**Robot vacuum with a self-emptying dock**

**Who it is for**
- Households that want floors kept clean daily but won't empty a small dust bin after every run, or keep buying disposables.
- Sold in North America at about 200 USD. Factory cost target: 75 USD for the pair.

**What it must do**
- Clean hard floors and low rugs, find its dock, empty itself untouched and recharge.
- Drive at 0.25 m/s or more, for at least 90 minutes per charge. Be ready again within 8 hours.
- Carry up to 0.15 kg of dirt between emptyings.
- Dock stores at least 0.5 L of coarse dirt, and the user can see how full it is.
- Cross 10 mm door sills and stop at stairs.

**Size and mass**
- Robot: at most 85 mm high, to pass under furniture, and 310 mm across the body, bristles not counted.
- Robot mass: 2 kg at most with an empty bin, so that one hand can lift it.
- Dock: at most 470 mm high and 280 mm wide.
- Robot and dock together stand out no more than 450 mm from the wall, mains cord not counted.

**Supply, environment and standards**
- 110 V mains with a NEMA 1-15 plug; the emptying motor is rated at 450 W.
- Dry rooms with dust, hair, children and pets.
- Must pass UL 1017.

**Production**
- 100,000 sets a year.
- The maker is a plastics moulder with its own assembly line.
- Moulds may have straight side slides, but no collapsing cores.
- Assembly is by hand with powered screwdrivers.

# The design

Two requirements pull against each other. The robot must slip under an 85 mm gap, and it must give up its dirt through a passage wide enough for fluff and crumbs. I settle the meeting of robot and dock first, because it fixes the underside of one and the whole base of the other.

**Where the dirt changes hands**

A port in the robot's tail would mean backing in blind, since the homing receivers and bump sensing belong in front. A port in the nose would have to pass through a moving bumper. So the robot drives in nose first and empties through its floor, by a 23 × 21 mm port beside the suction mouth.

With the robot level, its 12 mm floor clearance must hold a 3 mm squeezed seal, a 2 mm duct roof and a sole plate whose top lies 2.4 mm up. That leaves 4.6 mm for air, which would clog. I let the caster climb a tongue, so that the robot parks 6° nose-up. Its port then lies 17.5 mm above the floor and the duct has about 10 mm under it, more toward the tower. The drive wheels stay on the floor and reach down nearly 4 mm further than in cleaning.

The tongue is 182 mm wide and fits between the tyres with 1.5 mm of play a side, so it steers them. The robot's bumper meets a buffer where the ports line up. The robot can run on by the bumper's 4 mm, so the dock's port is 4 mm longer than the robot's.

**The tower**

A bag would be simple, but it is a running purchase. I use a cyclone in a clear cup. Between the cup, the inner dust tube and the shroud's lower edge there is π(67.1² − 46.4²) × 78 mm = 0.58 L for coarse dirt; fine dust falls inside the tube. Nine windows of 22 × 21 mm in the shroud give 4,200 mm² under a mesh sleeve, so an assumed 20 l/s passes at 5 m/s.

The 450 W motor could sit low in the base, but clean air would then need a second duct down the column. I put it in the head, straight above the filter. The price is a top-heavy tower: 2.7 kg on pads about 91 mm out from the middle starts to tip at 26.5 N × 91 / 420, or about 6 N of side push at the top. A child or a dog can push harder than that, and a kilogram of ballast in the foot would add only 9.8 × 91 / 420 = 2.1 N. So a bent steel loop sits on the tower's back, 371 mm up, and the box holds a nylon strap with a wall plate, screws and plugs. The user screws the plate to the wall level with the loop and pulls the strap tight through both, so that the loop can lean no further sideways than the short strap reaches. At a side push of 60 N, ten times as hard, the loop must be held back with (60 × 420 − 26.5 × 91) / 371 = 61 N. If the strap slants at 45° by then, it carries 61 / sin 45° = 86 N. A forward push loads it less, since the tongue props the tower. Left unstrapped, the tower still tips at 6 N, so the instructions put the strap before the plug. Tipping tests must prove the fixing before release.

Cup and band slide out forward as one canister when a catch is pulled down 3.3 mm. Its tooth enters the head's 2 mm floor. The canister's top seal pushes the head upward, so the head hangs on four screwed lugs spread 90 × 40 mm apart. I still expect it to rise by up to 0.8 mm, which leaves the tooth 1.2 mm of hold. A pull test must show that this is enough, or tooth and floor must be made deeper.

**Height and drive in the robot**

The height goes: floor at 12 mm, four 18650 cells stacked two by two under a bay roof at 54 mm, main board at 58 mm, skin at 76 mm and a raised strip at 77 mm. A mapping turret would break the height and strain the 75 USD target, so the robot steers by bump beams, infrared wall sensors and three cliff sensors.

Price also picks the drive. A brushless hub motor is neat but dear; I take a brushed 370-size motor with three moulded 12:48 gear stages, 64:1 in all. 5,400 rpm becomes 84 rpm, and a 64 mm tyre then runs at 0.28 m/s. Rated torque is 0.13 N·m at the wheel, or 4.1 N at each tyre.

Each gear case is also the trailing arm, 54 mm long, swinging about its motor with 22 mm of drop. The spring has a rate of 0.37 N/mm and is stretched 27.7 mm, so it pulls 10 N on a 21.3 mm horn: 10 × 21.3 / 54 = 4 N at the tyre. I estimate 5.5 N of weight on each wheel, so the arm stays on its upper stop on flat floors, and the robot keeps its height.

For sills, the caster's fork has a 33° skid. With about 6.7 N on the nose and friction of 0.2, the push needed is 6.7 × tan 44° = 6.5 N. Two motors give 8.1 N rated, and tyres gripping at 0.8 give 8.8 N. That takes it up the skid, but not over. The roller juts out past the skid and meets the edge at about 58°: 6.7 × tan 58° = 10.7 N. The tyres then meet it at arccos(22 / 32) = 47° and need a grip of tan 47° = 1.07. Without a run-up both sums fail, so the skid must reach lower and the tyres need lugs that hook the edge.

At a grip of 0.8 the last gear mesh carries 0.14 N·m / 14.4 mm = 10 N, or about 18 MPa in a 0.6 module acetal tooth loaded over 3.2 mm of its width. A stalled wheel at 0.5 N·m would bring it close to yield, so the board limits motor current.

**Air, bin and battery**

An 11 W bought blower draws from a plain 56 × 14 mm mouth. A driven brush roller would lift more hair from rugs, but adds a motor, belt and bearings; two side brushes sweep inward instead. Air rises in the bin's nose, passes a rubber flap above 48 mm, and leaves through mesh, foam and a pleated filter. A second flap under the bin's outlet is drawn shut by the blower and bent open by the tower's suction.

The 2.2 Ah pack feeds about 1.3 A in cleaning: 2.2 / 1.3 = 1.7 h. The charger gives 0.5 A, so the bulk of a charge takes 4.4 h, and at 16.8 V × 0.5 A = 8.4 W a 12 W supply in the tower is enough.

**Materials and moulds**

At 100,000 sets a year, almost every housing is injection moulded with 1.8 to 2 mm walls. ABS is the default for price. PC-ABS goes to the chassis, lid, front panel and bumper, which take knocks; polycarbonate to the cup and windows. The spine, back cover, head, foot and riser with its cover, all round the mains parts, are V0 ABS; the chassis, battery door and dock window are V0 grades of their plastics. Where two mould halves slide shut on each other the faces lean 3°, which gives snap windows and hinge necks without collapsing cores. Flat seals are die-cut foam, contacts and the wall loop are stamped, and the caster's stem is headed.

Motors, blower, battery, supply, switches, pleated filters, screws and the wall strap's kit are bought.

**Leads, assembly and service**

In the robot, the blower and power switch leads run round the bin well, and the wheel leads have a slack loop near the arm's pivot. In the tower, motor leads climb the spine on the side away from the air riser, and mains and low voltage enter the head by separate holes.

The tower is built from the foot: contacts, sole plate, spine and riser. Head and canister go into the spine as a unit, with four screws from behind, before the back cover closes it. The wall loop goes on last, under the cover's two top screws. The robot is built upward from its chassis: caster, mouth, wheel modules, blower, bumper and main board. The shell is then fixed by seven screws from below. Three welds, two staked switches, press fits and glue need more than screwdrivers; the maker must be asked whether its line can do them.

The user lifts the bin out under the lid, and tips the canister out through its bottom door. Two screws free the battery door, and nine free the sole plate if the duct blocks.

**Check against the brief**

- Robot height 77 of 85 mm; body 279 mm wide and 280 mm long with the bumper out, of 310 mm: met.
- Robot mass: I budget 1.8 kg; to be weighed.
- Tower 422.5 of 470 mm high to its button and 254 of 280 mm wide: met. Docked depth about 404 of 450 mm: met.
- Speed 0.28 m/s at the motor's rated speed, for 0.25: met by calculation.
- Run time about 100 minutes with a new pack, and recharge within 8 hours: to be tested. Worn below 1.95 Ah, the pack misses the 90 minutes, so larger cells are to be priced.
- 0.15 kg of dirt: missed with fluff, met only for gritty dirt. The bin holds about 0.19 L below its intake, so the dirt must weigh 0.15 / 0.19 = 0.79 kg/L, and fluff fills it sooner. Question to the buyer, before the robot's moulds are ordered: may the robot make extra trips to the tower at set times, since nothing in it senses a full bin, or must the bin grow? If it must, its room has to be worked out anew between wheel wells, blower and mouth.
- Tower store 0.58 L of coarse dirt, for 0.5 L, in a clear cup: met.
- 10 mm sills: missed by calculation until skid and tyres change.
- Stairs, rugs, homing and emptying: to be tested. Without a roller, hair in rugs is the weak point; if it stays behind, the mouth needs one.
- 110 V, 450 W and NEMA 1-15 plug: met.
- UL 1017: to be tested. In plain grades the foot's deck under the mains board, the dock window in front of it, the riser with its cover and the battery bay could feed a fire. So foot, dock window, riser, riser cover and chassis are moulded in V0 grades, which cost more. The window's must still let the homing beams through, which is to be tried.
- Factory cost: not costed; parts and labour must be summed against 75 USD before moulds are ordered. Brushed motors, moulded gears, no mapping and ABS by default serve it.

The duct's ridge lifts one side brush's bristles when docked; if trials show that they stay bent, the board must turn that brush at times. The port seal works only within 3 mm of side error, and the tongue allows 1.5 mm. The model below doesn't have a larger bin, a lower skid or lugged tyres, and leaves out the wall strap's kit.

design.py (build123d, millimetres) builds the pieces and their assembly, and ends with product, the parts list, where each made piece names the folder of its shop programs. Its other words: bodies: what moves as one, the first standing still; joins: how the copies of a body hold; joints: a tree, each at 0 in the pose drawn; after: joints that move first; loose: taken away before the rest moves; stops: copies that meet at the end of a range; couples: gears, screws, belts and cables; followers: pushed along until they touch; springs: their two ends; cables: drawn only; order: each copy with the way it comes from, and how far; show: about six seconds of the product at work; beside: lies by the product; bends: pressed aside as the other moves; limbs: a latch, tab or flap that bends as part of its piece; yearly: how many are made in a year; spec: the ratings, loads, sizes and flows of such a product; turn: leaves its place by turning; drives: what moves each axis; tools: tool points with their payload. Part 1 of 4:

FILE: design.py
"""Slim robot vacuum, docked at its bagless self-emptying tower."""

import math

from build123d import *


# ---- Mouldings and their screws
WALL = 2
THIN = 1.8  # inner walls
DRAFT = 0.6  # upright walls lean by this much
SHUT_OFF = 3  # edges along which one half of a mould slides shut on the other lean by this much
CORNER_R, ROOT_R = 0.9, 0.5  # inside corners between walls, and at the roots of ribs and bosses
GATE_FLAT = 0.8  # sinks a gate's vestige in a rim that fits closely
BOSS_D, PILOT_D, CLEAR_D = 6.6, 2.3, 3.2  # for 2.9 thread-forming screws
SMALL_BOSS_D, SMALL_PILOT_D, SMALL_CLEAR_D = 5, 1.7, 2.5  # for 2.2 screws
STIFF_PILOT_D = 1.9  # for 2.2 screws in PC-ABS
PILOT_DEPTH = 10
LEAD_IN = 0.3  # chamfer at the mouth of pilots, pin holes and seats
TOWER_D = 11.6  # hollow posts that screws are sunk in
SLIM_TOWER_D, SLIM_WALL = 10, 1.6  # the same where room is short
PIN_D, PIN_PRESS_D, PIN_FREE_D = 2, 1.97, 2.15  # holes for ISO 2338 and ISO 8745 pins
GROOVED_PINS = {"Caster": 16, "Door": 18, "Latch": 26}  # lengths
PCB = 1.6

# ---- Robot, in its own level frame: y forward, z = 0 on the floor under its centre
SHELL_R = 136.5
SHELL_TOP_R = 135.85
SKIRT_Z = 12.5
TOP_Z = 76
DECK_Z = TOP_Z - WALL
LID_R, LID_GAP = 132.9, 1
SEAM_Y, SEAM_GAP = 52, 1.2
STRIP_W, STRIP_H, STRIP_END_Y = 44, 1, 41  # raised strip along lid and panel
TAB_Z, NOTCH_Z, NOTCH_Y = 70, 62, -128  # lid tab and the finger notch under it
BUTTON_Y, BUTTON_D, BUTTON_TRAVEL = 97, 31, 1.2
BUTTON_SEAT_Z, TIP_D, TIP_L, TIP_GAP = 69, 4, 2, 0.5  # a rubber tip over each tactile switch takes up the overtravel
SWITCH_H, KEY_SWITCH_H = 5.05, 2.5  # a 6 x 6 x 5 tactile switch and a PTS810
VENT_ANGLE, VENT_CORE, VENT_Z = 41.6, 45, 42.7  # middle of each field and the way it is cored, from the tail
VENT_STEP, VENT_RISE, VENT_COUNT = 2.13, 4.55, 16  # degrees along a row, row to row, holes in the middle row
VENT_D, VENT_BORDER_D = 2.9, 2.3
BUMPER_R, BUMPER_TRAVEL = 139.5, 4
BUMPER_FLOAT = 1.7  # sideways, for a hit on its flank
BUMPER_END_Y, STRIP_TAIL_Y = 8, -8  # where the upper and the lower band end
BUMPER_FOOT_Z, WINDOW_Z0, WINDOW_Z1, BUMPER_TOP_Z = 15, 27.5, 59, 66.5
WINDOW_R = 137
WINDOW_TOP_Z, WINDOW_END_Y = WINDOW_Z1 + 3, BUMPER_END_Y + 2.9  # behind the upper band and up to its end posts
BUMPER_POST_R, BUMPER_POST_ANGLES = 130, (-68, -16, 16, 68)
BUMPER_ARM_X, BUMPER_GUIDE_Y, BUMPER_ARM_END_Y = 30, 112, 106
FLAG_X, FLAG_Y, FLAG_L = 21, 111, 6  # tips of the blades that break the bump beams
FLAG_ANGLE, FLAG_TRIP = 45, 2  # each beam lies aslant, this far from its blade: a hit on one side breaks that side's alone
WALL_SENSORS, WALL_SENSOR_R, WALL_SENSOR_Z = (38, -38, -79), 129.2, 53  # degrees left of ahead: two see obstacles, the third follows a wall
WALL_SENSOR_L, WALL_SENSOR_W, WALL_LEADS = 28, 9, -11.5
HINGE_X, HINGE_Y, HINGE_Z, HINGE_W, HINGE_D, STUB_L = 55, 63, 71.6, 12, 4, 4
NECK_R, NECK_T = HINGE_Y - SEAM_Y, 3.6
MAGNET_Y, MAGNET_D = -100, 8
PANEL_SCREWS = [(side * x, y) for side in (1, -1) for x, y in ((38.5, 60), (72.5, 68), (58, 92))]  # one each side of a hinge
PANEL_BOSS_Z = 65.5
CHASSIS_R, FLOOR_Z = 133.5, 12
FLOOR_TOP_Z = FLOOR_Z + WALL
SHELL_SCREWS = [(0, -118), *[(side * x, y) for side in (1, -1) for x, y in ((80, -88), (121, -25), (53, 111))]]
TOWER_TOP_Z = 52
SHELL_SLOT_W, SHELL_SLOT_PLAY = 3.4, 0.5  # slots that point at the centre let shell and chassis shrink apart by this much each way
NOSE_RAMP_L = 5  # the floor rises to the bumper's foot over this length

# Wheel modules: the gear case is the trailing arm and swings about the motor
PIVOT_Y, PIVOT_Z, CASE_X = 40, 33, 75
MODULE, PINION_TEETH, GEAR_TEETH, SHIFT, BACKLASH = 0.6, 12, 48, 0.3, 0.07
STAGE = MODULE * (PINION_TEETH + GEAR_TEETH) / 2
ARM = 3 * STAGE
GEAR_W, PINION_W = 3.2, 4.1
GEAR_LEVELS = (2.6, 6.3, 10.1)
CASE_R, CASE_H = 17.3, 14
CASE_EARS = [(-7.3, 18.2), (-7.3, -18.2), (ARM + 19.6, 0)]
MOTOR_D, MOTOR_L, MOTOR_PITCH = 24.4, 31, 17  # 370 can, M3 holes
SLEEVE_D, TRUNNION_D, AXLE_D, AXLE_FLATS = 28.4, 8, 7.95, 5.6
HORN_HOLE_Y, HORN_TOP_Y, HORN_BACK_X, HORN_T = 21.3, 30, -6.3, 3
TYRE_D, TYRE_W, RIM_D, TREADS = 64, 15, 55, 24
TYRE_Z0 = 17.5  # from the case's inboard face: the track is 200
BUSH_D, BUSH_L, BUSH_END_Z = 12, 6, CASE_H + 8
AXLE_END_Z = 28.5
WHEEL_DROP = 22
HOUSING_TOP_Z = 66.6
HOUSING_SCREWS = [(100, -57), (101.5, 53), (65.8, 59)]
SPRING_X, SPRING_POST_Y = CASE_X + CASE_H - HORN_T / 2, -44
SPRING_Z = PIVOT_Z + HORN_HOLE_Y
DROP_SWITCH = (80.6, 28.1)

# Caster, side brushes and the rest of the underside
CASTER_Y, CASTER_TRAIL, ROLLER_D, ROLLER_W, FORK_D = 102.5, 4.5, 16, 12, 30
STEM_D, FORK_ROOF_Z, FORK_TOP_Z, STEM_BEARING_Z = 4, 20, 27, 37
SKID_ANGLE, SKID_Z = 33, 2.6  # the fork's nose lifts the robot onto a sill, and leaves the roller this much to climb
BRUSH_X, BRUSH_Y, BRUSH_R, BRUSH_Z = 92, 76, 66, 7.6
BRUSH_ARMS, BRUSH_PHASE, BRUSH_DROOP = 4, 35, 16
DRIVE_HEADING, DRIVE_OFFSET, DRIVE_EAR_Z = 145, 24.4, 21
DRIVE_EARS = [(-15, 0), (38.5, 14.4), (38.5, -14.4)]
MOUTH_Y, MOUTH_W, MOUTH_L = 28, 56, 14
MOUTH_Z, MOUTH_LIP_Z, MOUTH_RAMP_Y = 7, 8.5, 44  # rear wall, front lip that crumbs pass under, start of the ramp ahead of it
MOUTH_SCREWS = [(side * 27.3, 14) for side in (1, -1)]
BLADE_W, BLADE_T = 48, 0.8  # it folds under the rear wall on a sill or the tower's tongue
PORT_X, PORT_Y, PORT_W, PORT_L = 48.5, 2.5, 23, 21  # emptying port in the floor, beside the caster's track and the mouth
BAY_X, BAY_Y0, BAY_Y1, BAY_TOP_Z, BAY_SCREW_X = 34.6, 44.3, 83.3, 52.3, 43
BAY_Y = (BAY_Y0 + BAY_Y1) / 2
BAY_SEAT_Z = 14.6  # the door's screws are sunk, since the floor slides over the tower's seal
CELL_D, CELL_L = 18.4, 68  # sleeved 18650 cells with their tabs
CELL_Z = BAY_TOP_Z - CELL_D - 0.2
SOCKET_X, SOCKET_Y, SOCKET_Z, SOCKET_W, SOCKET_L = -40, 77.3, 30, 6, 9  # the pack plugs itself in as it is pushed home
PAD_X, PAD_Y, PAD_W, PAD_L, PAD_T, PAD_TAB_W = 27.5, 102.5, 14, 14, 0.46, 5
CLIFFS = [(0, 125.3, 0), (119, 27, 90), (-119, 27, 90)]  # x, y, heading
CLIFF_Z, CLIFF_SCREW, CLIFF_PEG, CLIFF_PEG_D = 21.5, 11.5, -8.8, 1.8
CLIFF_L, CLIFF_W = 31, 9
POWER_SWITCH = (-55, -80)
BOARD_Y, BOARD_Z, BOARD_W, BOARD_L = 88, 58, 92, 60
BOARD_SCREWS = [(side * x, y) for side in (1, -1) for x, y in ((24, 79), (42.5, 104))]

# Bin and blower
BIN_X, BIN_Y0, BIN_Y1, NOSE_X, NOSE_Y = 64, -56, 19, 32.5, 38.5
BIN_Z0, BIN_Z1 = 16, 70
WEIR_Y, INTAKE_W, INTAKE_Z0, INTAKE_Z1 = 19.8, 52, 48, 62.5  # the air rises in the bin's nose and enters high up, through a flap
DUMP_W, FLAP_T, FLAP_ROOT = 18, 2, 7  # outlet in the bin's floor, and the flap under it
CLASP_Y, CLASP_Z, CLASP_W, CLASP_T, CLASP_BITE = -22, 60, 16, 1.6, 0.7  # a snap loop on each side of the cover
FILTER_W, FILTER_H, FILTER_L, FILTER_GAP = 121, 48, 19, 2  # its 3 mm seal fills the gap
AIR_Z, AIR_D = 42, 28
BLOWER_Y, BLOWER_D, BLOWER_L = -59.1, 54, 22  # its 5 mm seal is squeezed to 3.4 by the bin
BLOWER_WHEEL_D = 48
BLOWER_SCREWS = [(34, -70), (-34, -70)]

# ---- Docked, the caster stands on the tongue and the robot is pitched about this line of the floor
PITCH, PITCH_Y = 6, -51
DOCKED = Pos(0, PITCH_Y, 0) * Rot(PITCH, 0, 0) * Pos(0, -PITCH_Y, 0)

# ---- Tower, about the cyclone's axis
TOWER_Y = 156
SLOPE = 6.6  # of the head's top, the spine's top and its ribs
DOOR_R, DOOR_Z0, DOOR_Z1 = 71.2, 111, 121
CUP_R, CUP_Z0, CUP_WALL = 70.4, 115, 2.4
BAND_R, BAND_Z0, BAND_Z1, SHELF_Z = 71.2, 242.5, 314.3, 290
HEAD_R, HEAD_Z0, HEAD_Z1 = 70.6, 315.3, 412
GRILLE_FROM, GRILLE_COLUMNS, GRILLE_ROWS = 96, 26, 6
GRILLE_W, GRILLE_H, GRILLE_RISE, GRILLE_DOWN = 5.4, 4, 5.55, 7.7
KEY_W, KEY_L, KEY_Y, KEY_TOP_Z, KEY_FLANGE_Z = 17, 14, 43, 422.5, 413  # top button
KEY_BOARD_Z, KEY_BOARD_L, KEY_BOARD_W, KEY_SCREW_X = 400, 44, 14, 17
KEY_SPIGOT_D, KEY_SPIGOT_L = 7, 4.5  # a cross inside the button's spring keeps it off the switch's pads
HEAD_POST_X, HEAD_POST_Y, HEAD_POST_Z = 63.8, -9, 392
HEAD_POSTS = [(side * HEAD_POST_X, HEAD_POST_Y) for side in (1, -1)]
HEAD_LUG_X, HEAD_LUG_ZS = 45, (326, 366)  # far apart, so that the top seal cannot lift the head off the catch
HEAD_LUGS = [(side * HEAD_LUG_X, z) for side in (1, -1) for z in HEAD_LUG_ZS]
HEAD_LUG_ROOT_Y, HEAD_LUG_Y, HEAD_PILOT_L = 47, 67, 12
HEAD_CABLES = [(-12, 347), (12, 347)]  # mains and low voltage pass apart
FAN_D, FAN_Z, FAN_L = 98, 321, 80
FAN_FLATS, FAN_KEY_W = 25, 6  # flats on its bearing cap and lugs on the upper mount take its torque
CATCH_W, CATCH_Y, CATCH_TOP_Z, CATCH_TRAVEL = 26, -67.4, 321.5, 3.3
BAR_W, BAR_Z0, BAR_Z1 = 25, 302.8, 306
TOOTH_W, TOOTH_Y0, TOOTH_Y1 = 12, -63, -59.6
TOOTH_LEAD = 30  # slope of the tooth's lead-in, and of the head's edge that it meets
SHROUD_R, SHROUD_WALL, SHROUD_Z0, SHROUD_Z1, LEDGE_Z = 58.2, 2.2, 193, 311.5, 217
SHROUD_SCREWS = [(63.5 * math.sin(math.radians(a)), -63.5 * math.cos(math.radians(a))) for a in (45, 165, 285)]
SEAL_R, SEAL_T = 61.5, 4  # round the shroud, under the band's shelf
SCREEN_Z0, SCREEN_Z1, SCREEN_T, SCREEN_WINDOW = 245, 266, 0.3, 22  # mesh round the shroud, behind the band
SCREEN_FIELDS = (45, -45, -135)  # degrees from the front
SENSED_Y, SENSED_L = 63.6, 5  # the canister's magnet
TUBE_R, TUBE_TOP_Z, VORTEX_Z = 46.5, 252, 268
INLET_X, INLET_Z, INLET_W, INLET_H, INLET_Y = 46.5, 268, 23, 30, 65.3
VANE_L = 11.5  # the inlet's vane ends square, at its full thickness
LATCH_W, LATCH_Y, LATCH_TOP_Z = 21, -81, 151
LATCH_PIN_Y, LATCH_PIN_Z, LATCH_SPRING_Z, LUG_Z = -76, 132, 142, 114.1
GUARD_BACK_Y = -DOOR_R - 0.2  # the latch's spring and heels bear on this face
GUARD_PEGS, GUARD_PEG_D = [(0, 127), (0, 149)], 3
CUP_KEY_W = 1.6  # clocks the cup in the band
DOOR_PIN_Y, DOOR_PIN_Z, DOOR_LUG_W = 75, 123.5, 12
SPINE_X, SPINE_Z0, SPINE_TOP_Z = 74, 45, 382
CHEEK_Y, CHEEK_Z0, SPINE_SEAM_Y, SPINE_BACK_Y = 27, 95, 92, 98
CRADLE_R, SILL_Z, FRONT_Y, FRONT_R = 72.3, 110.9, 11, 26
RUNNER_X, RUNNER_Y0, RUNNER_Y1 = 62, 17, 38  # two ribs make up for the sill's draft and carry the canister under its rim
PANE_Z1, PANE_END_Y = 90, 46.5  # dark window
RECESS_Y, RECESS_Z0, RECESS_DEPTH, RECESS_RIBS = 74, 316, 5, (331.5, 346, 360.5)
BACK_LINE_ZS, BACK_LINE_W, BACK_LINE_DEPTH = (89, 378), 1, 0.4  # fine lines round the back cover
TOP_PANEL_X, TOP_PANEL_Y, TOP_PANEL_DEPTH = 63, 88, 0.6  # sunk in the spine's top
FOOT_TAB_X, FOOT_TAB_Y, FOOT_TAB_ZS = 66.5, 68, (54, 72)
BACK_SCREWS, BACK_BOSS_Y = [(side * FOOT_TAB_X, z) for side in (1, -1) for z in (120, 225, 305)], 58  # along both edges, the lowest pair level with the cord
TOP_SCREWS = [(side * 12, 371) for side in (1, -1)]
LOOP_X, LOOP_H, LOOP_W, LOOP_T = 6.2, 6.5, 12, 1.5  # steel loop for the strap to the wall; it stands out no further than the cord's bush
CORNER_SCREWS = [(side * FOOT_TAB_X, FOOT_TAB_ZS[0]) for side in (1, -1)]  # through back cover and foot into the spine
SPINE_SCREWS = [(side * FOOT_TAB_X, FOOT_TAB_ZS[1]) for side in (1, -1)]
BACK_LIP = 4  # the back cover reaches so far into the spine
RISER_Y0, RISER_Y1, RISER_W, RISER_Z0, RISER_TOP_Z = 67.4, 90, 29, SPINE_Z0 + 2, 288
RISER_SCREWS = [(27, 170), (27, 240)]
DOCK_BOARD, DOCK_BOARD_W, DOCK_BOARD_H = (-17, 78), 84, 54  # middle x and z
BEACON_X, BAFFLE_Y0, BAFFLE_Y1, BAFFLE_TOP_Z = 3.6, 14.2, 80, 88  # a fin parts the two homing beams, which overlap by 2.5 degrees each way
SUPPLY = (-49, 175)
BOARD_SEAT_Y = 91.5
CORD_AT, REED_AT, REED_Y = (-40, 120), (0, 285), 82.5
FOOT_Z0, FOOT_RISE = 0.6, 6.2  # its top lies that far above the tongue's plane
TIP_Y, TIP_Z, STEP_Y, STEP_Z = -227, 1.4, -191, 7.5  # the tongue's ramp and landing, which lift the robot's nose over the port
GUIDE_X = 91  # the tongue's flanks steer the tyres, with 1.5 of play a side
FOOT_PLAN = [(74, TIP_Y, 10), (GUIDE_X, STEP_Y, 20), (GUIDE_X, -152, 20), (80, -90, 30), (127, -7, 40), (127, 86, 12), (70, 101, 60)]  # right half
BUFFER_W, BUFFER_TOP_Z = 28, 42  # the bumper meets it where the ports are in line
DUCT_W, DUCT_END_Y = 27, 106  # floor duct, 11 high or more, and where it sinks into the tongue
PORT_SEAT_Z, PORT_SEAL_T = 9, 4  # above the tongue's plane; the robot's floor squeezes the seal by a quarter
REST_X, GUARD_Z = 67.2, 9.5  # rails that the docked robot rests on, and the cheeks that take a step off the contacts
DISH_R0, DISH_R1 = 143, 154
SOLE_Y, SOLE_T, SOLE_POST_Z, DUCT_POST_Z = -207, 1.8, 13, 5.2
SOLE_SCREWS = [(24, 0), *[(side * 100, y) for side in (1, -1) for y in (-10, 62)]]
DUCT_SCREWS = [(PORT_X, -175.5), (25, -84), (72, -78), (-60, -84)]  # short ones under the tongue
FOOT_PADS = [(side * x, y) for side in (1, -1) for x, y in ((80, -52), (112, 76))]
CONTACT_Y, CONTACT_Z, CONTACT_W, CONTACT_T, CONTACT_REACH = -24, 11.5, 8, 0.3, 31
CONTACT_LEADS = (12, 30)  # hole in the deck

# ---- Catalogue units, from their data sheets
SUB_MICROSWITCH_L = 12.8  # case length
SUB_MICROSWITCH_H = 6.5  # case height
SUB_MICROSWITCH_T = 5.8  # case thickness
SUB_MICROSWITCH_BELOW = 1.5  # mounting holes above the case's foot
SUB_MICROSWITCH_PITCH = 6.5  # between the mounting holes
SUB_MICROSWITCH_HOLE = 2  # mounting hole
SUB_MICROSWITCH_PX = -1.5  # plunger from the middle, along x
SUB_MICROSWITCH_PD = 1.6  # plunger diameter
SUB_MICROSWITCH_TX = [-5.08, 0, 5.08]  # terminals along x
SUB_MICROSWITCH_TERM_W = 1.2  # terminal width
SUB_MICROSWITCH_TERM_L = 3.5  # terminal length
SUB_MICROSWITCH_TERM_T = 0.5  # terminal thickness
SUB_MICROSWITCH_EYE = 0  # hole in the terminal, 0 for none
SUB_MICROSWITCH_FREE = 5.9  # actuator's top at rest, above the holes
STRAIN_RELIEF_BUSH_HOLE = 12.7  # panel hole, diameter
STRAIN_RELIEF_BUSH_FLATS = 11.4  # panel hole, across its two flats
STRAIN_RELIEF_BUSH_PANEL = 2.4  # thickest panel; the thinnest is 0.8
STRAIN_RELIEF_BUSH_HEAD = 15.7  # head, largest width
STRAIN_RELIEF_BUSH_HEAD_T = 6.6  # head stands out from the panel
STRAIN_RELIEF_BUSH_LENGTH = 16.5  # length in all
STRAIN_RELIEF_BUSH_CORD_W = 7.2  # cord width
STRAIN_RELIEF_BUSH_CORD_H = 3.8  # cord height; equal to the width if round
PLUG_NEMA_PITCH = 12.7  # from blade to blade
PLUG_NEMA_BLADE = 6.35  # width of the live blade
PLUG_NEMA_NEUTRAL = 7.94  # width of the neutral blade
PLUG_NEMA_THICK = 1.52  # blade thickness
PLUG_NEMA_LONG = 16.7  # length of the blades
PLUG_NEMA_PIN = 0.0  # earth pin's diameter (0 = no earth)
PLUG_NEMA_PIN_Y = 0.0  # earth pin below the blades
PLUG_NEMA_PIN_LONG = 0.0  # length of the earth pin
PLUG_NEMA_W = 23  # body's width
PLUG_NEMA_D = 14  # body's depth
PLUG_NEMA_OFF = 0.0  # body's middle below the blades
PLUG_NEMA_BODY = 20  # length of the body
PLUG_NEMA_RELIEF = 15  # length of the ribbed bend relief
PLUG_NEMA_CW = 7.2  # cord's width
PLUG_NEMA_CD = 3.6  # cord's thickness


# ---- Features. A pad or pocket has its full size at the first height and narrows by its draft toward the second.

PLANES = {"z": (Plane.XY, 1), "y": (Plane.XZ, -1), "x": (Plane.YZ, 1)}


def sin(angle):
    return math.sin(math.radians(angle))


def cos(angle):
    return math.cos(math.radians(angle))


def tan(angle):
    return math.tan(math.radians(angle))


def outline(*corners):
    """A sketch through corners (u, v) or (u, v, radius)."""
    face = Face(Wire.make_polygon([c[:2] for c in corners]))
    for u, v, radius in (c for c in corners if len(c) > 2 and c[2]):
        face = face.fillet_2d(radius, [face.vertices().sort_by_distance((u, v, 0))[0]])
    return face


def symmetric(*half):
    return outline(*half, *[(-c[0], *c[1:]) for c in reversed(half)])


def rect(u0, u1, v0, v1, radius=0):
    return outline((u0, v0, radius), (u1, v0, radius), (u1, v1, radius), (u0, v1, radius))


def centred(width, length, radius=0):
    return rect(-width / 2, width / 2, -length / 2, length / 2, radius)


def disc(d):
    return Face(Wire.make_circle(d / 2))


def stadium(u0, u1, width):
    r = width / 2
    return Face(Wire([Edge.make_line((u0, -r), (u1, -r)), Edge.make_three_point_arc((u1, -r), (u1 + r, 0), (u1, r)),
                      Edge.make_line((u1, r), (u0, r)), Edge.make_three_point_arc((u0, r), (u0 - r, 0), (u0, -r))]))


def arch(width, v0, v1):
    """Square at v0, half round at v1."""
    r = width / 2
    spring = v1 - math.copysign(r, v1 - v0)
    return Face(Wire([Edge.make_line((-r, spring), (-r, v0)), Edge.make_line((-r, v0), (r, v0)),
                      Edge.make_line((r, v0), (r, spring)), Edge.make_three_point_arc((r, spring), (0, v1), (-r, spring))]))


def grown(sketch, by):
    return Face(sketch.outer_wire().offset_2d(by, kind=Kind.INTERSECTION)) if by else sketch


def prism(sketch, start, end, along="z", draft=DRAFT, at=(0, 0)):
    """The sketch (x, y along z; x, z along y; y, z along x), extruded from start to end."""
    plane, sign = PLANES[along]
    start, end = sign * start, sign * end
    solid = Solid.extrude(Pos(*at, start) * sketch, (0, 0, end - start))
    if draft:
        sides = [f for f in solid.faces() if abs(f.normal_at().Z) < 0.5]
        solid = solid.draft(sides, Plane((0, 0, start), z_dir=(0, 0, end - start)), draft)
    return plane.location * solid


def turned(*corners):
    """The section (radius, z), revolved about z."""
    return Solid.revolve(Plane.XZ.location * outline(*corners), 360, Axis.Z)


def pad(sketch, start, end, along="z", draft=DRAFT, at=((0, 0),), mode=Mode.ADD):
    add([prism(sketch, start, end, along, draft, place) for place in at], mode=mode)


def pocket(sketch, start, end, along="z", draft=DRAFT, at=((0, 0),)):
    pad(sketch, start, end, along, draft, at, Mode.SUBTRACT)


def hole(d, start, end, along="z", at=((0, 0),)):
    pocket(disc(d), start, end, along, 0, at)


def cone(d, mouth, end, along="z", size=LEAD_IN, at=(0, 0)):
    """What a chamfer takes from the mouth of a hole of that diameter."""
    return prism(disc(d + 2 * size), mouth, mouth + math.copysign(size + 0.1, end - mouth), along, 45, at)


def lead_in(d, mouth, end, along="z", at=((0, 0),), size=LEAD_IN):
    add([cone(d, mouth, end, along, size, place) for place in at], mode=Mode.SUBTRACT)


def pilot(at, mouth, end, along="z", d=PILOT_D):
    """Cored holes for thread-forming screws."""
    pocket(disc(d), mouth, end, along, at=at)
    lead_in(d, mouth, end, along, at)


def boss(at, root, tip, along="z", d=BOSS_D, pilot_d=PILOT_D):
    """Screw bosses, cored down to the wall that they stand on."""
    pad(disc(d), root, tip, along, at=at)
    pilot(at, tip, root, along, pilot_d)


def pillar(at, root, tip, back, pilot_d=PILOT_D):
    """Tall screw bosses, cored from the wall's back as well."""
    pad(disc(BOSS_D + 0.8), root, tip, at=at)
    way = math.copysign(1, tip - root)
    pilot(at, tip, tip - way * PILOT_DEPTH, d=pilot_d)
    pocket(disc(4), back, tip - way * (PILOT_DEPTH + 1.5), at=at)


def screw_well(at, back, tip, along="z", wall=WALL, d=TOWER_D, side=THIN, floor=WALL):
    """Hollow posts from the wall's back, which a screw goes down to bear on their end."""
    way = math.copysign(1, tip - back)
    pad(disc(d), back + way * wall / 2, tip, along, at=at)
    pocket(disc(d - 2 * side), back, tip - way * floor, along, at=at)
    hole(CLEAR_D, tip, tip - way * floor, along, at)


def inside_corners(part, where=lambda box: True):
    """The sharp inside edges of a part, as far as their bounding boxes are where asked."""
    first, found = {}, []
    for face in part.faces():
        for edge in face.edges():
            if first.setdefault(edge, face) is not face and where(edge.bounding_box()):
                middle = edge @ 0.5
                if face.normal_at(middle).cross(edge % 0.5).dot(first[edge].normal_at(middle)) > 0.7:
                    found.append(edge)
    return found


def level(z):
    """For inside_corners: those that lie at that height."""
    return lambda box: abs(box.min.Z - z) + abs(box.max.Z - z) < 0.01


def cove():
    """Section of a round that fills an inside corner at the origin, open toward -u and +v."""
    reach = CORNER_R - 0.05
    return (centred(2, 2) - Pos(-reach, reach) * disc(2 * CORNER_R) - rect(-2, -reach, 0, 2) - rect(-2, 0, reach, 2)).face()


def mirrored(places):
    return [(side * u, v) for side in (1, -1) for u, v in places]


def polar(radius, angle):
    return radius * cos(angle), radius * sin(angle)


def hand(side, shape):
    """The shape as it is on the right side (1), or mirrored to the left (-1)."""
    return shape if side > 0 else shape.mirror(Plane.YZ)


# ---- Robot: skin

def vent_holes(side):
    """One field: seven staggered rows, cored square to the other field."""
    holes = []
    for row in range(-3, 4):
        count = VENT_COUNT - abs(row)
        for k in range(count):
            d = VENT_BORDER_D if abs(row) == 3 or k in (0, count - 1) else VENT_D
            across = SHELL_R * sin((k - (count - 1) / 2) * VENT_STEP + side * (VENT_ANGLE - VENT_CORE))
            holes.append(Rot(0, 0, side * VENT_CORE) * prism(disc(d), -SHELL_R - 2, -SHELL_R + 12, "y", 0, (across, VENT_Z + row * VENT_RISE)))
    return holes


def bin_plan(by=0):
    corner = max(4 + by, 0.8)
    return symmetric((BIN_X + by, BIN_Y0 - by, corner), (BIN_X + by, BIN_Y1 + by, 8 + by), (NOSE_X + by, BIN_Y1 + by, 5 - by), (NOSE_X + by, NOSE_Y + by, corner))


def bumper_room():
    """The opening in the shell's front. Its edges lean back toward the skirt, behind the tails of the lower band"""
    return prism(rect(-200, 200, BUMPER_END_Y - 0.3, 200), BUMPER_TOP_Z + 0.7, SKIRT_Z - 1, draft=-SHUT_OFF)


def seal_notch():
    """In the bin well's wall, for the blower's seal"""
    return prism(rect(-22, 22, BIN_Y0 - 6, BIN_Y0 + 0.5), AIR_Z + 22.5, FLOOR_TOP_Z - 3, draft=-SHUT_OFF)


def make_shell():
    under, rim = DECK_Z - WALL, LID_R + LID_GAP
    with BuildPart() as shell:
        add(turned((SHELL_R, SKIRT_Z), (SHELL_TOP_R, TOP_Z, 1.2), (rim + 0.05, TOP_Z), (rim, DECK_Z, CORNER_R), (0, DECK_Z), (0, under), (rim - 0.05, under, CORNER_R), (SHELL_R - WALL, SKIRT_Z)))
        add(bumper_room(), mode=Mode.SUBTRACT)
        pad(bin_plan(0.8 + THIN), under, FLOOR_TOP_Z + 0.3)  # bin well
        pad(disc(BUTTON_D + 9), under, 69.6, at=[(0, BUTTON_Y)])  # for the button's pocket
        pad(disc(MAGNET_D + 7.8), under, 69, at=[(0, MAGNET_Y)])  # seat of the catch magnet
        fillet(inside_corners(shell.part, level(under)), CORNER_R)
        boss(SHELL_SCREWS, under, TOWER_TOP_Z)
        fillet(inside_corners(shell.part, lambda box: level(under)(box) and box.size.X > PILOT_D), ROOT_R)
        add(prism(rect(-STRIP_W / 2 - 2.3, STRIP_W / 2 + 2.3, -140, NOTCH_Y + THIN), under, NOTCH_Z - THIN) & prism(disc(2 * SHELL_R - 3), 0, TOP_Z, draft=0))
        pocket(rect(-STRIP_W / 2 - 0.5, STRIP_W / 2 + 0.5, -145, NOTCH_Y), TOP_Z + 1, NOTCH_Z)  # finger notch
        hinges, well_z = mirrored([(HINGE_X, 0)]), HINGE_Z - NECK_R - NECK_T - 0.7  # wells and saddles of the lid's hinges
        well, span = rect(-HINGE_W / 2 - 0.5, HINGE_W / 2 + 0.5, SEAM_Y - NECK_T - 0.9, HINGE_Y + 4.4), HINGE_W / 2 + STUB_L + 0.6
        pad(grown(well, THIN), under, well_z - THIN, at=hinges)
        pad(rect(-span - THIN, span + THIN, HINGE_Y - 4, HINGE_Y + 4), under, HINGE_Z - 4, at=hinges)
        pocket(well, DECK_Z, well_z, at=hinges)
        saddle = prism(arch(HINGE_D + 0.3, TOP_Z, HINGE_Z - HINGE_D / 2 - 0.1), -span - 1, span + 1, "x", 0, (HINGE_Y, 0)) & prism(rect(-span, span, 0, 100), TOP_Z, 60)
        add([Pos(place) * saddle for place in hinges], mode=Mode.SUBTRACT)
        ribs = [Pos(place) * rect(-1, 1, 0.25, 5) for place in mirrored([(46, BIN_Y1)])]  # keep the bin against the blower's seal
        clasps, niche = mirrored([(BIN_X, CLASP_Y)]), centred(2 * CLASP_T + 1.6, CLASP_W + 2)  # room for the cover's snap loops
        pad(grown(niche, THIN), under, CLASP_Z - 4.5 - THIN, at=clasps)
        pocket(niche, DECK_Z, CLASP_Z - 4.5, at=clasps)
        pocket((bin_plan(0.8) - ribs).face(), DECK_Z, FLOOR_TOP_Z)
        add(seal_notch(), mode=Mode.SUBTRACT)
        pad(disc(13), 69.6, BUTTON_SEAT_Z - 1.6, at=[(0, BUTTON_Y)])  # spring well
        pocket(disc(BUTTON_D + 5), DECK_Z, 72.6 - BUTTON_TRAVEL, at=[(0, BUTTON_Y)])
        pocket(disc(9.4), under, BUTTON_SEAT_Z, at=[(0, BUTTON_Y)])
        hole(TIP_D + 0.4, BUTTON_SEAT_Z, 65, at=[(0, BUTTON_Y)])
        pad(disc(MAGNET_D + 3.6), 69, 66, at=[(0, MAGNET_Y)])
        pocket(disc(MAGNET_D + 4.4), DECK_Z, 70.6, at=[(0, MAGNET_Y)])
        hole(MAGNET_D + 0.1, 70.6, 67.6, at=[(0, MAGNET_Y)])
        screw_well(PANEL_SCREWS, DECK_Z, PANEL_BOSS_Z - WALL)
        fillet(inside_corners(shell.part, lambda box: level(under)(box) and max(box.size.X, box.size.Y) > PILOT_D or level(PANEL_BOSS_Z)(box) or level(well_z)(box)), ROOT_R)
        add(vent_holes(1) + vent_holes(-1), mode=Mode.SUBTRACT)
    return shell.part


def neck_taper():
    """The gooseneck narrows downward, since the mould shuts off along its sides"""
    return prism(centred(HINGE_W, 40), DECK_Z - HINGE_Z, -NECK_R - NECK_T - 1, draft=SHUT_OFF)


def gooseneck():
    """About its pivot. It swings the lid up round the panel's edge, and its spoke meets the panel at 100 degrees"""
    inner, outer, top = NECK_R - 0.04, NECK_R + NECK_T, DECK_Z - HINGE_Z
    spoke = [polar(inner, 266.5), (-0.55, 1.2), (0.9, 1.75), (NECK_T, 0), polar(outer, 283)]
    root = [(-outer, 0), (-outer - 0.1, top), (-NECK_R, top), (-inner, 0)]
    section = Face(Wire([*Wire.make_polygon(root, close=False).edges(), Edge.make_three_point_arc(root[-1], polar(inner, 225), spoke[0]),
                         *Wire.make_polygon(spoke, close=False).edges(), Edge.make_three_point_arc(spoke[-1], polar(outer, 225), root[0])]))
    neck = prism(section, -HINGE_W, HINGE_W, "x", 0) & neck_taper()
    return neck + [prism(disc(HINGE_D), side * (HINGE_W / 2 - 0.5), side * (HINGE_W / 2 + STUB_L), "x", 0) for side in (1, -1)]


def make_lid():
    corner_x = math.sqrt(LID_R ** 2 - SEAM_Y ** 2)
    with BuildPart() as lid:
        with BuildSketch(Plane.XY.offset(DECK_Z)) as plan:
            Circle(LID_R)
            split(bisect_by=Plane.XZ.offset(-SEAM_Y))
            fillet(plan.vertices().filter_by(lambda v: abs(abs(v.X) - corner_x) < 0.1), 3)
        extrude(amount=WALL)
        inside_rim = prism(disc(2 * SHELL_TOP_R), 0, TOP_Z + 2, draft=0)
        add(prism(rect(-STRIP_W / 2, STRIP_W / 2, -140, -125), DECK_Z, TOP_Z, draft=0) & inside_rim)  # tab
        add(prism(arch(STRIP_W, -145, STRIP_END_Y), TOP_Z, TOP_Z + STRIP_H, draft=45) & inside_rim)
        lip = turned((SHELL_TOP_R, DECK_Z), (SHELL_TOP_R - 0.1, TAB_Z), (SHELL_TOP_R - 1.8, TAB_Z), (SHELL_TOP_R - 1.9, DECK_Z))
        add(lip & prism(rect(-STRIP_W / 2, STRIP_W / 2, -140, -120), DECK_Z, TAB_Z - 1))
        add([Pos(x, HINGE_Y, HINGE_Z) * gooseneck() for x in (HINGE_X, -HINGE_X)])
        pad(rect(-0.6, 0.6, -45, 10), DECK_Z, BIN_Z1 + 0.1 + THIN, draft=0, at=mirrored([(35, 0)]))  # keep the bin on its gasket
        pad(disc(MAGNET_D + 2.8), DECK_Z, 71, draft=0, at=[(0, MAGNET_Y)])
        hole(MAGNET_D + 0.1, 71, DECK_Z, at=[(0, MAGNET_Y)])
    return lid.part


def make_front_panel():
    with BuildPart() as panel:
        pad(disc(2 * LID_R), DECK_Z, TOP_Z, draft=0)
        split(bisect_by=Plane.XZ.offset(-SEAM_Y - SEAM_GAP), keep=Keep.BOTTOM)
        add(prism(arch(STRIP_W, 145, BUTTON_Y - STRIP_W / 2), TOP_Z, TOP_Z + STRIP_H, draft=45) & prism(disc(2 * LID_R), 0, TOP_Z + 2, draft=0))
        hole(BUTTON_D + 0.6, DECK_Z, TOP_Z + STRIP_H, at=[(0, BUTTON_Y)])
        boss(PANEL_SCREWS, DECK_Z, PANEL_BOSS_Z)
    return panel.part


def make_button():
    r, top = BUTTON_D / 2, TOP_Z + STRIP_H
    with BuildPart() as button:
        add(turned((0, top), (r - 0.05, top, 0.5), (r, DECK_Z), (r + 2, DECK_Z), (r + 2, 72.6), (r - 1.6, 72.6), (r - 1.7, top - THIN), (0, top - THIN)))
        pad(disc(TIP_D), top - THIN, BOARD_Z + PCB + SWITCH_H + TIP_GAP + TIP_L)  # stem onto the tactile switch
    return button.part


def bumper_posts():
    return [polar(BUMPER_POST_R, 90 + a) for a in BUMPER_POST_ANGLES]


def wall_sensor_place(angle):
    """In the bumper's frame, with y looking out through the window."""
    return Rot(0, 0, angle) * Pos(0, WALL_SENSOR_R, 0)


def wall_sensor_screws():
    return [polar(WALL_SENSOR_R, 90 + a) for a in WALL_SENSORS]


def make_bumper():
    """Upper band with the window's end posts; drawn about its own centre, as if pressed in."""
    outer, under = BUMPER_R - 0.3, BUMPER_TOP_Z - WALL
    with BuildPart() as bumper:
        add(turned((outer, WINDOW_Z1), (outer - 0.1, BUMPER_TOP_Z - 1.6), (outer - 2.2, BUMPER_TOP_Z), (BUMPER_POST_R - 0.5, BUMPER_TOP_Z), (BUMPER_POST_R - 0.5, under),
                   (WINDOW_R - 0.35, under, CORNER_R), (WINDOW_R - 0.28, WINDOW_Z1)))
        posts = turned((WINDOW_R + 0.9, WINDOW_Z1), (WINDOW_R + 0.5, WINDOW_Z0), (WINDOW_R - 1.9, WINDOW_Z0), (WINDOW_R - 2.3, under + 0.5), (WINDOW_R + 0.9, under + 0.5))
        add(posts & prism(rect(-150, 150, 0, BUMPER_END_Y + 2.8), BUMPER_TOP_Z, WINDOW_Z0 - 1))
        add(prism(outline((BUMPER_END_Y + 0.35, WINDOW_Z0 - 1), (BUMPER_END_Y, WINDOW_Z1), (BUMPER_END_Y + 0.1, TOP_Z), (-150, TOP_Z), (-150, WINDOW_Z0 - 1)), -150, 150, "x", 0), mode=Mode.SUBTRACT)
        pad(disc(BOSS_D + 0.8), under, BUMPER_TOP_Z, draft=0, at=bumper_posts())
        pillar(bumper_posts(), under, WINDOW_Z0, BUMPER_TOP_Z)
        # Behind the window
        (run, rise), tip_y = polar(FLAG_L, FLAG_ANGLE), FLAG_Y - BUMPER_TRAVEL
        flag = strip_section([(FLAG_X, tip_y), (FLAG_X + run, tip_y + rise), (FLAG_X + run, 130)], 1.6, 1)
        add([hand(side, prism(flag, BUMPER_TOP_Z, BOARD_Z + PCB + 2.4)) for side in (1, -1)])
        pad(rect(-0.9, 0.9, BOARD_Y + BOARD_L / 2 + 0.6, WINDOW_R - 2.4), BUMPER_TOP_Z, 46)  # parts the views of the two homing receivers
        pad(disc(SMALL_BOSS_D + 0.4), BUMPER_TOP_Z, WALL_SENSOR_Z + PCB, at=wall_sensor_screws())
        add([wall_sensor_place(a) * prism(rect(-0.7, 0.7, 2, 5.4), under, WALL_SENSOR_Z + PCB) for a in WALL_SENSORS])
        pilot(wall_sensor_screws(), WALL_SENSOR_Z + PCB, under, d=STIFF_PILOT_D)
    return bumper.part


def make_bumper_window():
    with BuildPart() as window:
        pad(disc(2 * WINDOW_R), WINDOW_Z0, WINDOW_TOP_Z)
        pocket(disc(2 * (WINDOW_R - THIN)), WINDOW_Z0, WINDOW_TOP_Z)
        pocket(rect(-150, 150, -150, WINDOW_END_Y), WINDOW_Z0, WINDOW_TOP_Z, draft=0)
    return window.part


def strip_span():
    """All that lies ahead of the lower band's ends, which lean"""
    return prism(rect(-150, 150, STRIP_TAIL_Y - 0.3, 150), BUMPER_FOOT_Z - 1, WINDOW_Z0 + 1, draft=SHUT_OFF)


def make_bumper_strip():
    """Lower band, with the two arms that the bumper floats on. The springs centre it in the points of their diamond-shaped slots."""
    under, inner = WINDOW_Z0 - WALL, BUMPER_R - WALL
    guide_y, end_y = BUMPER_GUIDE_Y - BUMPER_TRAVEL, BUMPER_ARM_END_Y - BUMPER_TRAVEL
    with BuildPart() as strip:
        add(turned((BUMPER_R, BUMPER_FOOT_Z), (BUMPER_R - 0.1, under - 0.5), (inner - 0.1, WINDOW_Z0), (133.5, WINDOW_Z0), (133.5, under), (inner - 1, under), (inner - 0.1, under - 1), (inner, BUMPER_FOOT_Z)))
        add(strip_span(), mode=Mode.INTERSECT)
        tails = rect(-150, 150, -150, BUMPER_END_Y)  # they overlap the shell, with room to float
        pocket(tails, WINDOW_Z0 + 1, under)
        add(prism(disc(2 * (SHELL_R + BUMPER_FLOAT) + 0.2), BUMPER_FOOT_Z, under) & prism(tails, BUMPER_FOOT_Z, under), mode=Mode.SUBTRACT)
        pad(disc(9.5), under, WINDOW_Z0, draft=0, at=bumper_posts())
        arm = outline((-6.5, end_y), (-1.9, end_y), (-1.6, end_y - 5), (1.6, end_y - 5), (1.9, end_y), (6.5, end_y), (6.5, 130.5), (-6.5, 132))  # with a peg for the spring
        add([hand(side, prism(arm, under, WINDOW_Z0, draft=0, at=(BUMPER_ARM_X, 0))) for side in (1, -1)])
        play = Wire.make_polygon([(0, 0), (BUMPER_FLOAT, BUMPER_TRAVEL / 2), (0, BUMPER_TRAVEL), (-BUMPER_FLOAT, BUMPER_TRAVEL / 2)])
        pocket(Face(play.offset_2d(2.7)), under, WINDOW_Z0, draft=0, at=mirrored([(BUMPER_ARM_X, guide_y + 0.2)]))
        hole(CLEAR_D, under, WINDOW_Z0, at=bumper_posts())
    return strip.part


# ---- Robot: chassis and what is fixed to it

def wheel_well(by=0):
    """Inside of the right wheel's curb and housing."""
    x0, x1, x2, y0, y1, y2, r = 73.1 - by, 94 + by, 109.7 + by, -49.5 - by, 29 + by, 58.8 + by, 1.5 + by
    return outline((x0, y0, r), (x2, y0, r), (x2, y1, r), (x1, y1, CORNER_R + WALL - by), (x1, y2, r), (x0, y2, r))


def drive_place(side):
    return Pos(side * BRUSH_X, BRUSH_Y) * Rot(0, 0, 90 + side * (DRIVE_HEADING - 90))


def drive_screws():
    return [tuple((drive_place(side) * Pos(*ear)).position)[:2] for side in (1, -1) for ear in DRIVE_EARS]


def cliff_screws(along=CLIFF_SCREW):
    return [(x + along * cos(heading), y + along * sin(heading)) for x, y, heading in CLIFFS]


def saddles():
    """Bearings of the right arm: for the motor sleeve inboard, for the trunnion outboard."""
    return [prism(disc(SLEEVE_D + 0.3), 69, CASE_X, "x", 0, (PIVOT_Y, PIVOT_Z)), prism(disc(TRUNNION_D + 0.3), 92, 97, "x", 0, (PIVOT_Y, PIVOT_Z))]


def saddle_cores():
    """The steel that forms the housing's saddles; its ends shut off on a lean."""
    box = Compound(saddles()).bounding_box()
    return [saddle & prism(rect(box.min.X, box.max.X, 0, 100), PIVOT_Z, HOUSING_TOP_Z, draft=SHUT_OFF) for saddle in saddles()]


def door_plan(by=0):
    x, ear = BAY_X + by, BAY_SCREW_X + 6.5 + by
    return symmetric((x, BAY_Y0 - by), (x, BAY_Y - 6.5 - by), (ear, BAY_Y - 6.5 - by, 3), (ear, BAY_Y1 + by, 3))

def make_chassis():
    top, bay, caster = FLOOR_TOP_Z, rect(-BAY_X, BAY_X, BAY_Y0, BAY_Y1, CORNER_R), [(0, CASTER_Y)]
    with BuildPart() as chassis:
        ramp_r = CHASSIS_R - NOSE_RAMP_L
        add(turned((0, FLOOR_Z), (ramp_r, FLOOR_Z), (CHASSIS_R, BUMPER_FOOT_Z), (CHASSIS_R - 0.05, 17.5), (CHASSIS_R - 1.7, 17.5), (CHASSIS_R - 1.75, BUMPER_FOOT_Z + 1.2, CORNER_R), (ramp_r - 0.5, top), (0, top)))
        for side in (1, -1):  # wheel curbs
            add(hand(side, prism(wheel_well(WALL), top, PIVOT_Z) - prism(wheel_well(), top, PIVOT_Z, draft=-DRAFT) - saddles()))
            opening = (wheel_well() - rect(0, 91.8, -60, -39)).face()
            add(hand(side, prism(opening, FLOOR_Z, top, draft=0)), mode=Mode.SUBTRACT)
        anchors = mirrored([(SPRING_X, SPRING_POST_Y)])  # a screw's head keeps the spring's hook on each
        pad(rect(-0.9, 0.9, -16, 4.8), top, PIVOT_Z - 0.2, at=anchors)  # fin through the curb, against the spring's pull
        pad(rect(-SPRING_X + 72, 0, -0.9, 0.9), top, PIVOT_Z - 0.2, at=anchors[:1])
        pad(rect(0, SPRING_X - 72, -0.9, 0.9), top, PIVOT_Z - 0.2, at=anchors[1:])
        fillet(inside_corners(chassis.part, lambda box: box.min.Z < top + 1 and (box.min.Y < SPRING_POST_Y - 7 or box.size.Z > 15)), ROOT_R)  # runs on all round each curb
        pillar(mirrored(HOUSING_SCREWS), top, PIVOT_Z, FLOOR_Z)
        pad(disc(4.4), SPRING_Z - 1, SPRING_Z + 0.6, draft=0, at=anchors)
        pillar(anchors, top, SPRING_Z - 0.6, FLOOR_Z)
        hole(PILOT_D, SPRING_Z - 1, SPRING_Z + 0.6, at=anchors)
        pad(grown(bay, THIN), top, BAY_TOP_Z + THIN)  # battery bay
        fillet(chassis.edges().filter_by(lambda edge: level(BAY_TOP_Z + THIN)(edge.bounding_box())), THIN)
        pad(rect(-BAY_SCREW_X - 8.3, BAY_SCREW_X + 8.3, BAY_Y - 8.3, BAY_Y1 + THIN), top, top + THIN, draft=0)
        door_screws, cup_top = mirrored([(BAY_SCREW_X, BAY_Y)]), BAY_SEAT_Z + SLIM_WALL
        pad(disc(SLIM_TOWER_D + 4), top, cup_top + THIN, at=door_screws)
        pad(disc(BOSS_D), top, 25, at=door_screws)
        niche = rect(SOCKET_X - 4.7, -BAY_X + 1, 2 * SOCKET_Y - BAY_Y1, BAY_Y1)
        pad(grown(niche, THIN), top, SOCKET_Z + THIN)
        pad(disc(FORK_D + 5.6), top, FORK_TOP_Z + 2.2, at=caster)  # caster well
        pad(rect(-8, 8, BAY_Y1 + 1, BAY_Y1 + 5), top, FORK_TOP_Z + 2.2)  # fills the wedges between well and bay, which would need fins of steel
        pad(disc(8.4), FORK_TOP_Z, STEM_BEARING_Z, at=caster)
        fillet(inside_corners(chassis.part, lambda box: level(top)(box) and box.min.Y > 0 and abs(box.center().X) < BAY_SCREW_X + 10), ROOT_R)
        for x, y, heading in CLIFFS:  # hoods of the cliff sensors
            pad(Rot(0, 0, heading) * centred(16, 11), top, CLIFF_Z, at=[(x, y)])
            add(Pos(x, y) * Rot(0, 0, heading) * prism(rect(CLIFF_PEG - 1.4, -7, -1.2, 1.2), top, CLIFF_Z))
        pad(disc(CLIFF_PEG_D), CLIFF_Z, CLIFF_Z + PCB + 0.6, draft=3, at=cliff_screws(CLIFF_PEG))  # clock the boards
        pad(rect(-7.5, 7.5, CLIFFS[0][1] + 5, CHASSIS_R - 1.2), BUMPER_FOOT_Z, 17.5)  # ties the front hood to the rim
        boss(cliff_screws(), top, CLIFF_Z, d=SMALL_BOSS_D, pilot_d=STIFF_PILOT_D)
        for x, y, heading in CLIFFS:
            for u0, u1 in ((-6.5, -0.1), (1, 6.5)):
                pocket(Rot(0, 0, heading) * rect(u0, u1, -4, 4), FLOOR_Z, CLIFF_Z, at=[(x, y)])
        pocket(bay, FLOOR_Z, BAY_TOP_Z)
        pocket(disc(FORK_D + 1.8), FLOOR_Z, FORK_TOP_Z + 0.2, at=caster)
        fillet(inside_corners(chassis.part, level(BAY_TOP_Z)) + inside_corners(chassis.part, level(FORK_TOP_Z + 0.2)), ROOT_R)
        pocket(door_plan(), FLOOR_Z, FLOOR_Z + THIN, draft=0)
        pocket(niche, FLOOR_Z, SOCKET_Z)
        pocket(centred(SOCKET_W + 0.2, SOCKET_L + 0.2), SOCKET_Z, SOCKET_Z + THIN, draft=0, at=[(SOCKET_X, SOCKET_Y)])
        pocket(disc(STEM_D + 0.3), FORK_TOP_Z, STEM_BEARING_Z, at=caster)
        pocket(disc(SLIM_TOWER_D + 0.4), FLOOR_Z, cup_top, at=door_screws)
        pilot(door_screws, cup_top, 25)
        hole(SMALL_CLEAR_D, FLOOR_Z, top, at=MOUTH_SCREWS)
        pocket(centred(PORT_W, PORT_L, 2), FLOOR_Z, top, draft=0, at=[(PORT_X, PORT_Y)])
        pocket(centred(MOUTH_W, MOUTH_L, 2), FLOOR_Z, top, draft=0, at=[(0, MOUTH_Y)])
        pad(disc(BOSS_D), top, DRIVE_EAR_Z, at=drive_screws())
        pilot(drive_screws(), DRIVE_EAR_Z, FLOOR_Z + 1)
        hole(11, FLOOR_Z, top, at=mirrored([(BRUSH_X, BRUSH_Y)]))
        pad(rect(-0.75, 0.75, -48, 8), top, BIN_Z0, draft=0, at=[(28, 0), (-45, 0)])  # the bin stands on these
        fillet(inside_corners(chassis.part, lambda box: level(top)(box) and (box.size.Y > ARM or 113 < abs(box.center().X) and 15 < box.center().Y < 35.5)), ROOT_R)  # and round the hoods at the sides
        pillar(BLOWER_SCREWS, top, AIR_Z, FLOOR_Z)
        pillar([p for p in BOARD_SCREWS if p[1] > BAY_Y1], top, BOARD_Z, FLOOR_Z, STIFF_PILOT_D)
        on_bay = [p for p in BOARD_SCREWS if p[1] < BAY_Y1]
        pad(disc(BOSS_D), BAY_TOP_Z + 1, BOARD_Z, at=on_bay)
        pilot(on_bay, BOARD_Z, BAY_TOP_Z, d=STIFF_PILOT_D)
        screw_well(SHELL_SCREWS, FLOOR_Z, TOWER_TOP_Z)
        cheek = prism(outline((3.3, 0), (4.8, 0), (4.75, 2.4), (4.2, 2.4), (3.33, 1.4)), -3, 3, "x", 0) & prism(centred(4, 20), 0, 3)  # a pair leads the shell's boss in; together they centre the shell
        slot = prism(stadium(-SHELL_SLOT_PLAY, SHELL_SLOT_PLAY, SHELL_SLOT_W), 0, -WALL, draft=0)
        for x, y in SHELL_SCREWS:
            radial = Pos(x, y, TOWER_TOP_Z) * Rot(0, 0, math.degrees(math.atan2(y, x)))
            add([radial * cheek, radial * Rot(0, 0, 180) * cheek])
            add(radial * slot, mode=Mode.SUBTRACT)
        guides = mirrored([(BUMPER_ARM_X, BUMPER_GUIDE_Y)])  # posts in the bumper's slots
        pad(disc(7.2), top, WINDOW_Z0 - WALL - 0.1, at=guides)
        pad(disc(5), top, WINDOW_Z0 + 0.2, draft=0, at=guides)
        pilot(guides, WINDOW_Z0 + 0.2, top + 2)
        pad(rect(-0.8, 0.8, 121, 127), top, WINDOW_Z0 - WALL - 0.2, at=mirrored([(BUMPER_ARM_X - 4, 0)]))  # carry the arms if the bumper is pushed down
        for across, height in ((-3.7, 28), (0, 23.6), (3.7, 28)):  # cradles of the bumper springs
            pad(rect(-0.75, 0.75, BAY_Y1 + 1, BAY_Y1 + 7), top, height, at=mirrored([(BUMPER_ARM_X + across, 0)]))
        pocket(centred(1.6, PAD_TAB_W + 0.2), FLOOR_Z, top, draft=0, at=mirrored([(PAD_X + k * (PAD_W / 2 + 0.2), PAD_Y) for k in (1, -1)]))
        fillet([edge for edge in inside_corners(chassis.part, level(top)) if edge.is_closed and edge.radius > PILOT_D], ROOT_R)  # round the bosses
        pocket(centred(13.7, 8.5), FLOOR_Z, top, draft=0, at=[POWER_SWITCH])  # rocker switch cut-out 13.5 x 8.5
    return chassis.part


def wheel_housing(side, staked=True):
    """Caps the arm's bearings and carries its two stops and the drop switch, whose pegs are staked after fitting."""
    roof = HOUSING_TOP_Z - THIN
    with BuildPart() as housing:
        pad(wheel_well(WALL), PIVOT_Z, HOUSING_TOP_Z)
        fillet(housing.faces().sort_by(Axis.Z)[-1].edges(), CORNER_R + THIN)
        for (x, y), (to_x, to_y) in zip(HOUSING_SCREWS, ((100, -50), (95, 53), (72.5, 57.5))):
            pad(Rot(0, 0, math.degrees(math.atan2(to_y - y, to_x - x))) * stadium(0, 5, 7.6), PIVOT_Z, PIVOT_Z + WALL, draft=0, at=[(x, y)])
        pocket(wheel_well(0.2), PIVOT_Z, roof)
        fillet(inside_corners(housing.part, level(roof)), CORNER_R)
        add(saddles(), mode=Mode.SUBTRACT)
        hole(CLEAR_D, PIVOT_Z, PIVOT_Z + WALL, at=HOUSING_SCREWS)
        pad(rect(72.5, 82, -11, -9.2), roof, PIVOT_Z + CASE_R - 49.2 * tan(ARM_UP) - 0.05)  # stop with the wheel up
        fillet(inside_corners(housing.part, lambda box: box.max.Z > roof - 2 and box.max.Y < 0), ROOT_R)
        pad(rect(87.6, 94.6, 31.2, 33), roof, 60)  # stop with the wheel down
        pegs, below = [(DROP_SWITCH[0] + k * SUB_MICROSWITCH_PITCH / 2, DROP_SWITCH[1]) for k in (1, -1)], roof - SUB_MICROSWITCH_T
        pad(disc(1.9), roof, below, draft=0, at=pegs)
        pad(disc(3 if staked else 1.9), below, below - (0.7 if staked else 1.75), draft=0, at=pegs)
        hole(7, roof, HOUSING_TOP_Z, at=[(79, 12)])  # switch lead
        if side < 0:
            mirror(about=Plane.YZ, mode=Mode.REPLACE)
    return housing.part


def make_wheel_housing_right():
    return wheel_housing(1)


def make_wheel_housing_left():
    return wheel_housing(-1)


def make_mouth_frame():
    """High in front for crumbs. Its ramp and the slope of its cheeks carry it over a sill, while the wheels reach down."""
    rear, front, half = MOUTH_Y - MOUTH_L / 2 - WALL, MOUTH_Y + MOUTH_L / 2 + 1, MOUTH_W / 2 + WALL
    with BuildPart() as frame:
        pad(rect(-half, half, rear, MOUTH_RAMP_Y, 2), FLOOR_Z, MOUTH_Z)
        pad(rect(-0.8, 0.8, 1.5, 6), FLOOR_Z, MOUTH_Z, at=MOUTH_SCREWS)
        pad(disc(SMALL_BOSS_D + 0.2), FLOOR_Z, MOUTH_Z, at=MOUTH_SCREWS)
        pocket(outline((rear + WALL, MOUTH_Z), (front, MOUTH_LIP_Z), (MOUTH_RAMP_Y + 0.1, FLOOR_Z - 0.6), (MOUTH_RAMP_Y + 0.1, 0), (rear + WALL, 0)), -40, 40, "x", 0)
        pocket(centred(MOUTH_W + 0.4, MOUTH_L + 0.4, 1), MOUTH_Z, FLOOR_Z, draft=1.5, at=[(0, MOUTH_Y)])
        pilot(MOUTH_SCREWS, FLOOR_Z, MOUTH_Z, d=SMALL_PILOT_D)
    return frame.part


def make_blade():
    with BuildPart() as blade:
        pad(centred(BLADE_W, 10), 0, BLADE_T, draft=0)
    return blade.part


def flat_ring(outer, inner, thickness):
    with BuildPart() as ring:
        pad(outer, 0, thickness, draft=0)
        pocket(inner, 0, thickness, draft=0)
    return ring.part


def make_mouth_gasket():
    return flat_ring(centred(MOUTH_W + 6.4, MOUTH_L + 6.4, 5), centred(MOUTH_W, MOUTH_L, 2), 3)


def make_port_gasket():
    inner = rect(-PORT_W / 2, PORT_W / 2, -PORT_L / 2 - FLAP_ROOT, PORT_L / 2, 2)  # round the bin's flap
    return flat_ring(grown(inner, 3), inner, 3)


def make_blower_seal():
    return flat_ring(disc(AIR_D + 15.2), disc(AIR_D - 1), 5)


def make_battery_door():
    with BuildPart() as door:
        pad(door_plan(-0.25), FLOOR_Z, FLOOR_Z + THIN, draft=0)
        pad(rect(-0.6, 0.6, BAY_Y0 + 3, BAY_Y1 - 3), FLOOR_Z + THIN, BAY_TOP_Z - 2 * CELL_D - 0.3, draft=0, at=mirrored([(8, 0), (24, 0)]))
        screw_well(mirrored([(BAY_SCREW_X, BAY_Y)]), FLOOR_Z, BAY_SEAT_Z + SLIM_WALL, wall=THIN, d=SLIM_TOWER_D, side=SLIM_WALL, floor=SLIM_WALL)
    return door.part


def strip_section(points, thickness, radius):
    """Section of a bent strip about its middle line; radius is the inner one."""
    line = [Vector(*p) for p in points]
    ways = [(b - a).normalized() for a, b in zip(line, line[1:])]
    sides = []
    for sign in (1, -1):
        corners = []
        for k, p in enumerate(line):
            a, b = ways[max(k - 1, 0)], ways[min(k, len(ways) - 1)]
            normal = Vector(-(a + b).Y, (a + b).X) / (1 + a.dot(b))
            q = p + normal * (sign * thickness / 2)
            bend = a.cross(b).Z
            corners.append((q.X, q.Y, 0 if abs(bend) < 1e-6 else radius + thickness * (bend * sign < 0)))
        sides.append(corners)
    return outline(*sides[0], *reversed(sides[1]))


def charging_pad(folded):
    """A plate under the floor with two tabs through it, which are folded inward after fitting."""
    x, low, high = PAD_W / 2 + 0.55, -PAD_T / 2, WALL + PAD_T / 2
    tab = [(x, high), (x - 3, high)] if folded else [(x, high + 2.7)]
    with BuildPart() as plate:
        pad(strip_section([*[(-u, v) for u, v in reversed(tab)], (-x, low), (x, low), *tab], PAD_T, PAD_T), -PAD_TAB_W / 2, PAD_TAB_W / 2, "y", 0)
        pad(centred(PAD_W - 2, PAD_L, 1), -PAD_T, 0, draft=0)
    return plate.part


def make_charging_pad():
    return charging_pad(True)


def bare_board(width, length, holes, d):
    with BuildPart() as board:
        pad(centred(width, length, 2), 0, PCB, draft=0)
        hole(d, 0, PCB, at=holes)
    return board.part


def make_main_board():
    return bare_board(BOARD_W, BOARD_L, [(x, y - BOARD_Y) for x, y in BOARD_SCREWS], SMALL_CLEAR_D)


def make_cliff_board():
    with BuildPart() as board:
        add(bare_board(CLIFF_L, CLIFF_W, [(CLIFF_SCREW, 0)], SMALL_CLEAR_D))
        hole(CLIFF_PEG_D + 0.2, 0, PCB, at=[(CLIFF_PEG, 0)])
    return board.part


def make_wall_board():
    return bare_board(WALL_SENSOR_L, WALL_SENSOR_W, [(0, 0)], SMALL_CLEAR_D)


# ---- Robot: wheel modules, with x from the pivot to the axle and z outward along the axle

def arm_angle(axle_z):
    return math.degrees(math.asin((PIVOT_Z - axle_z) / ARM))
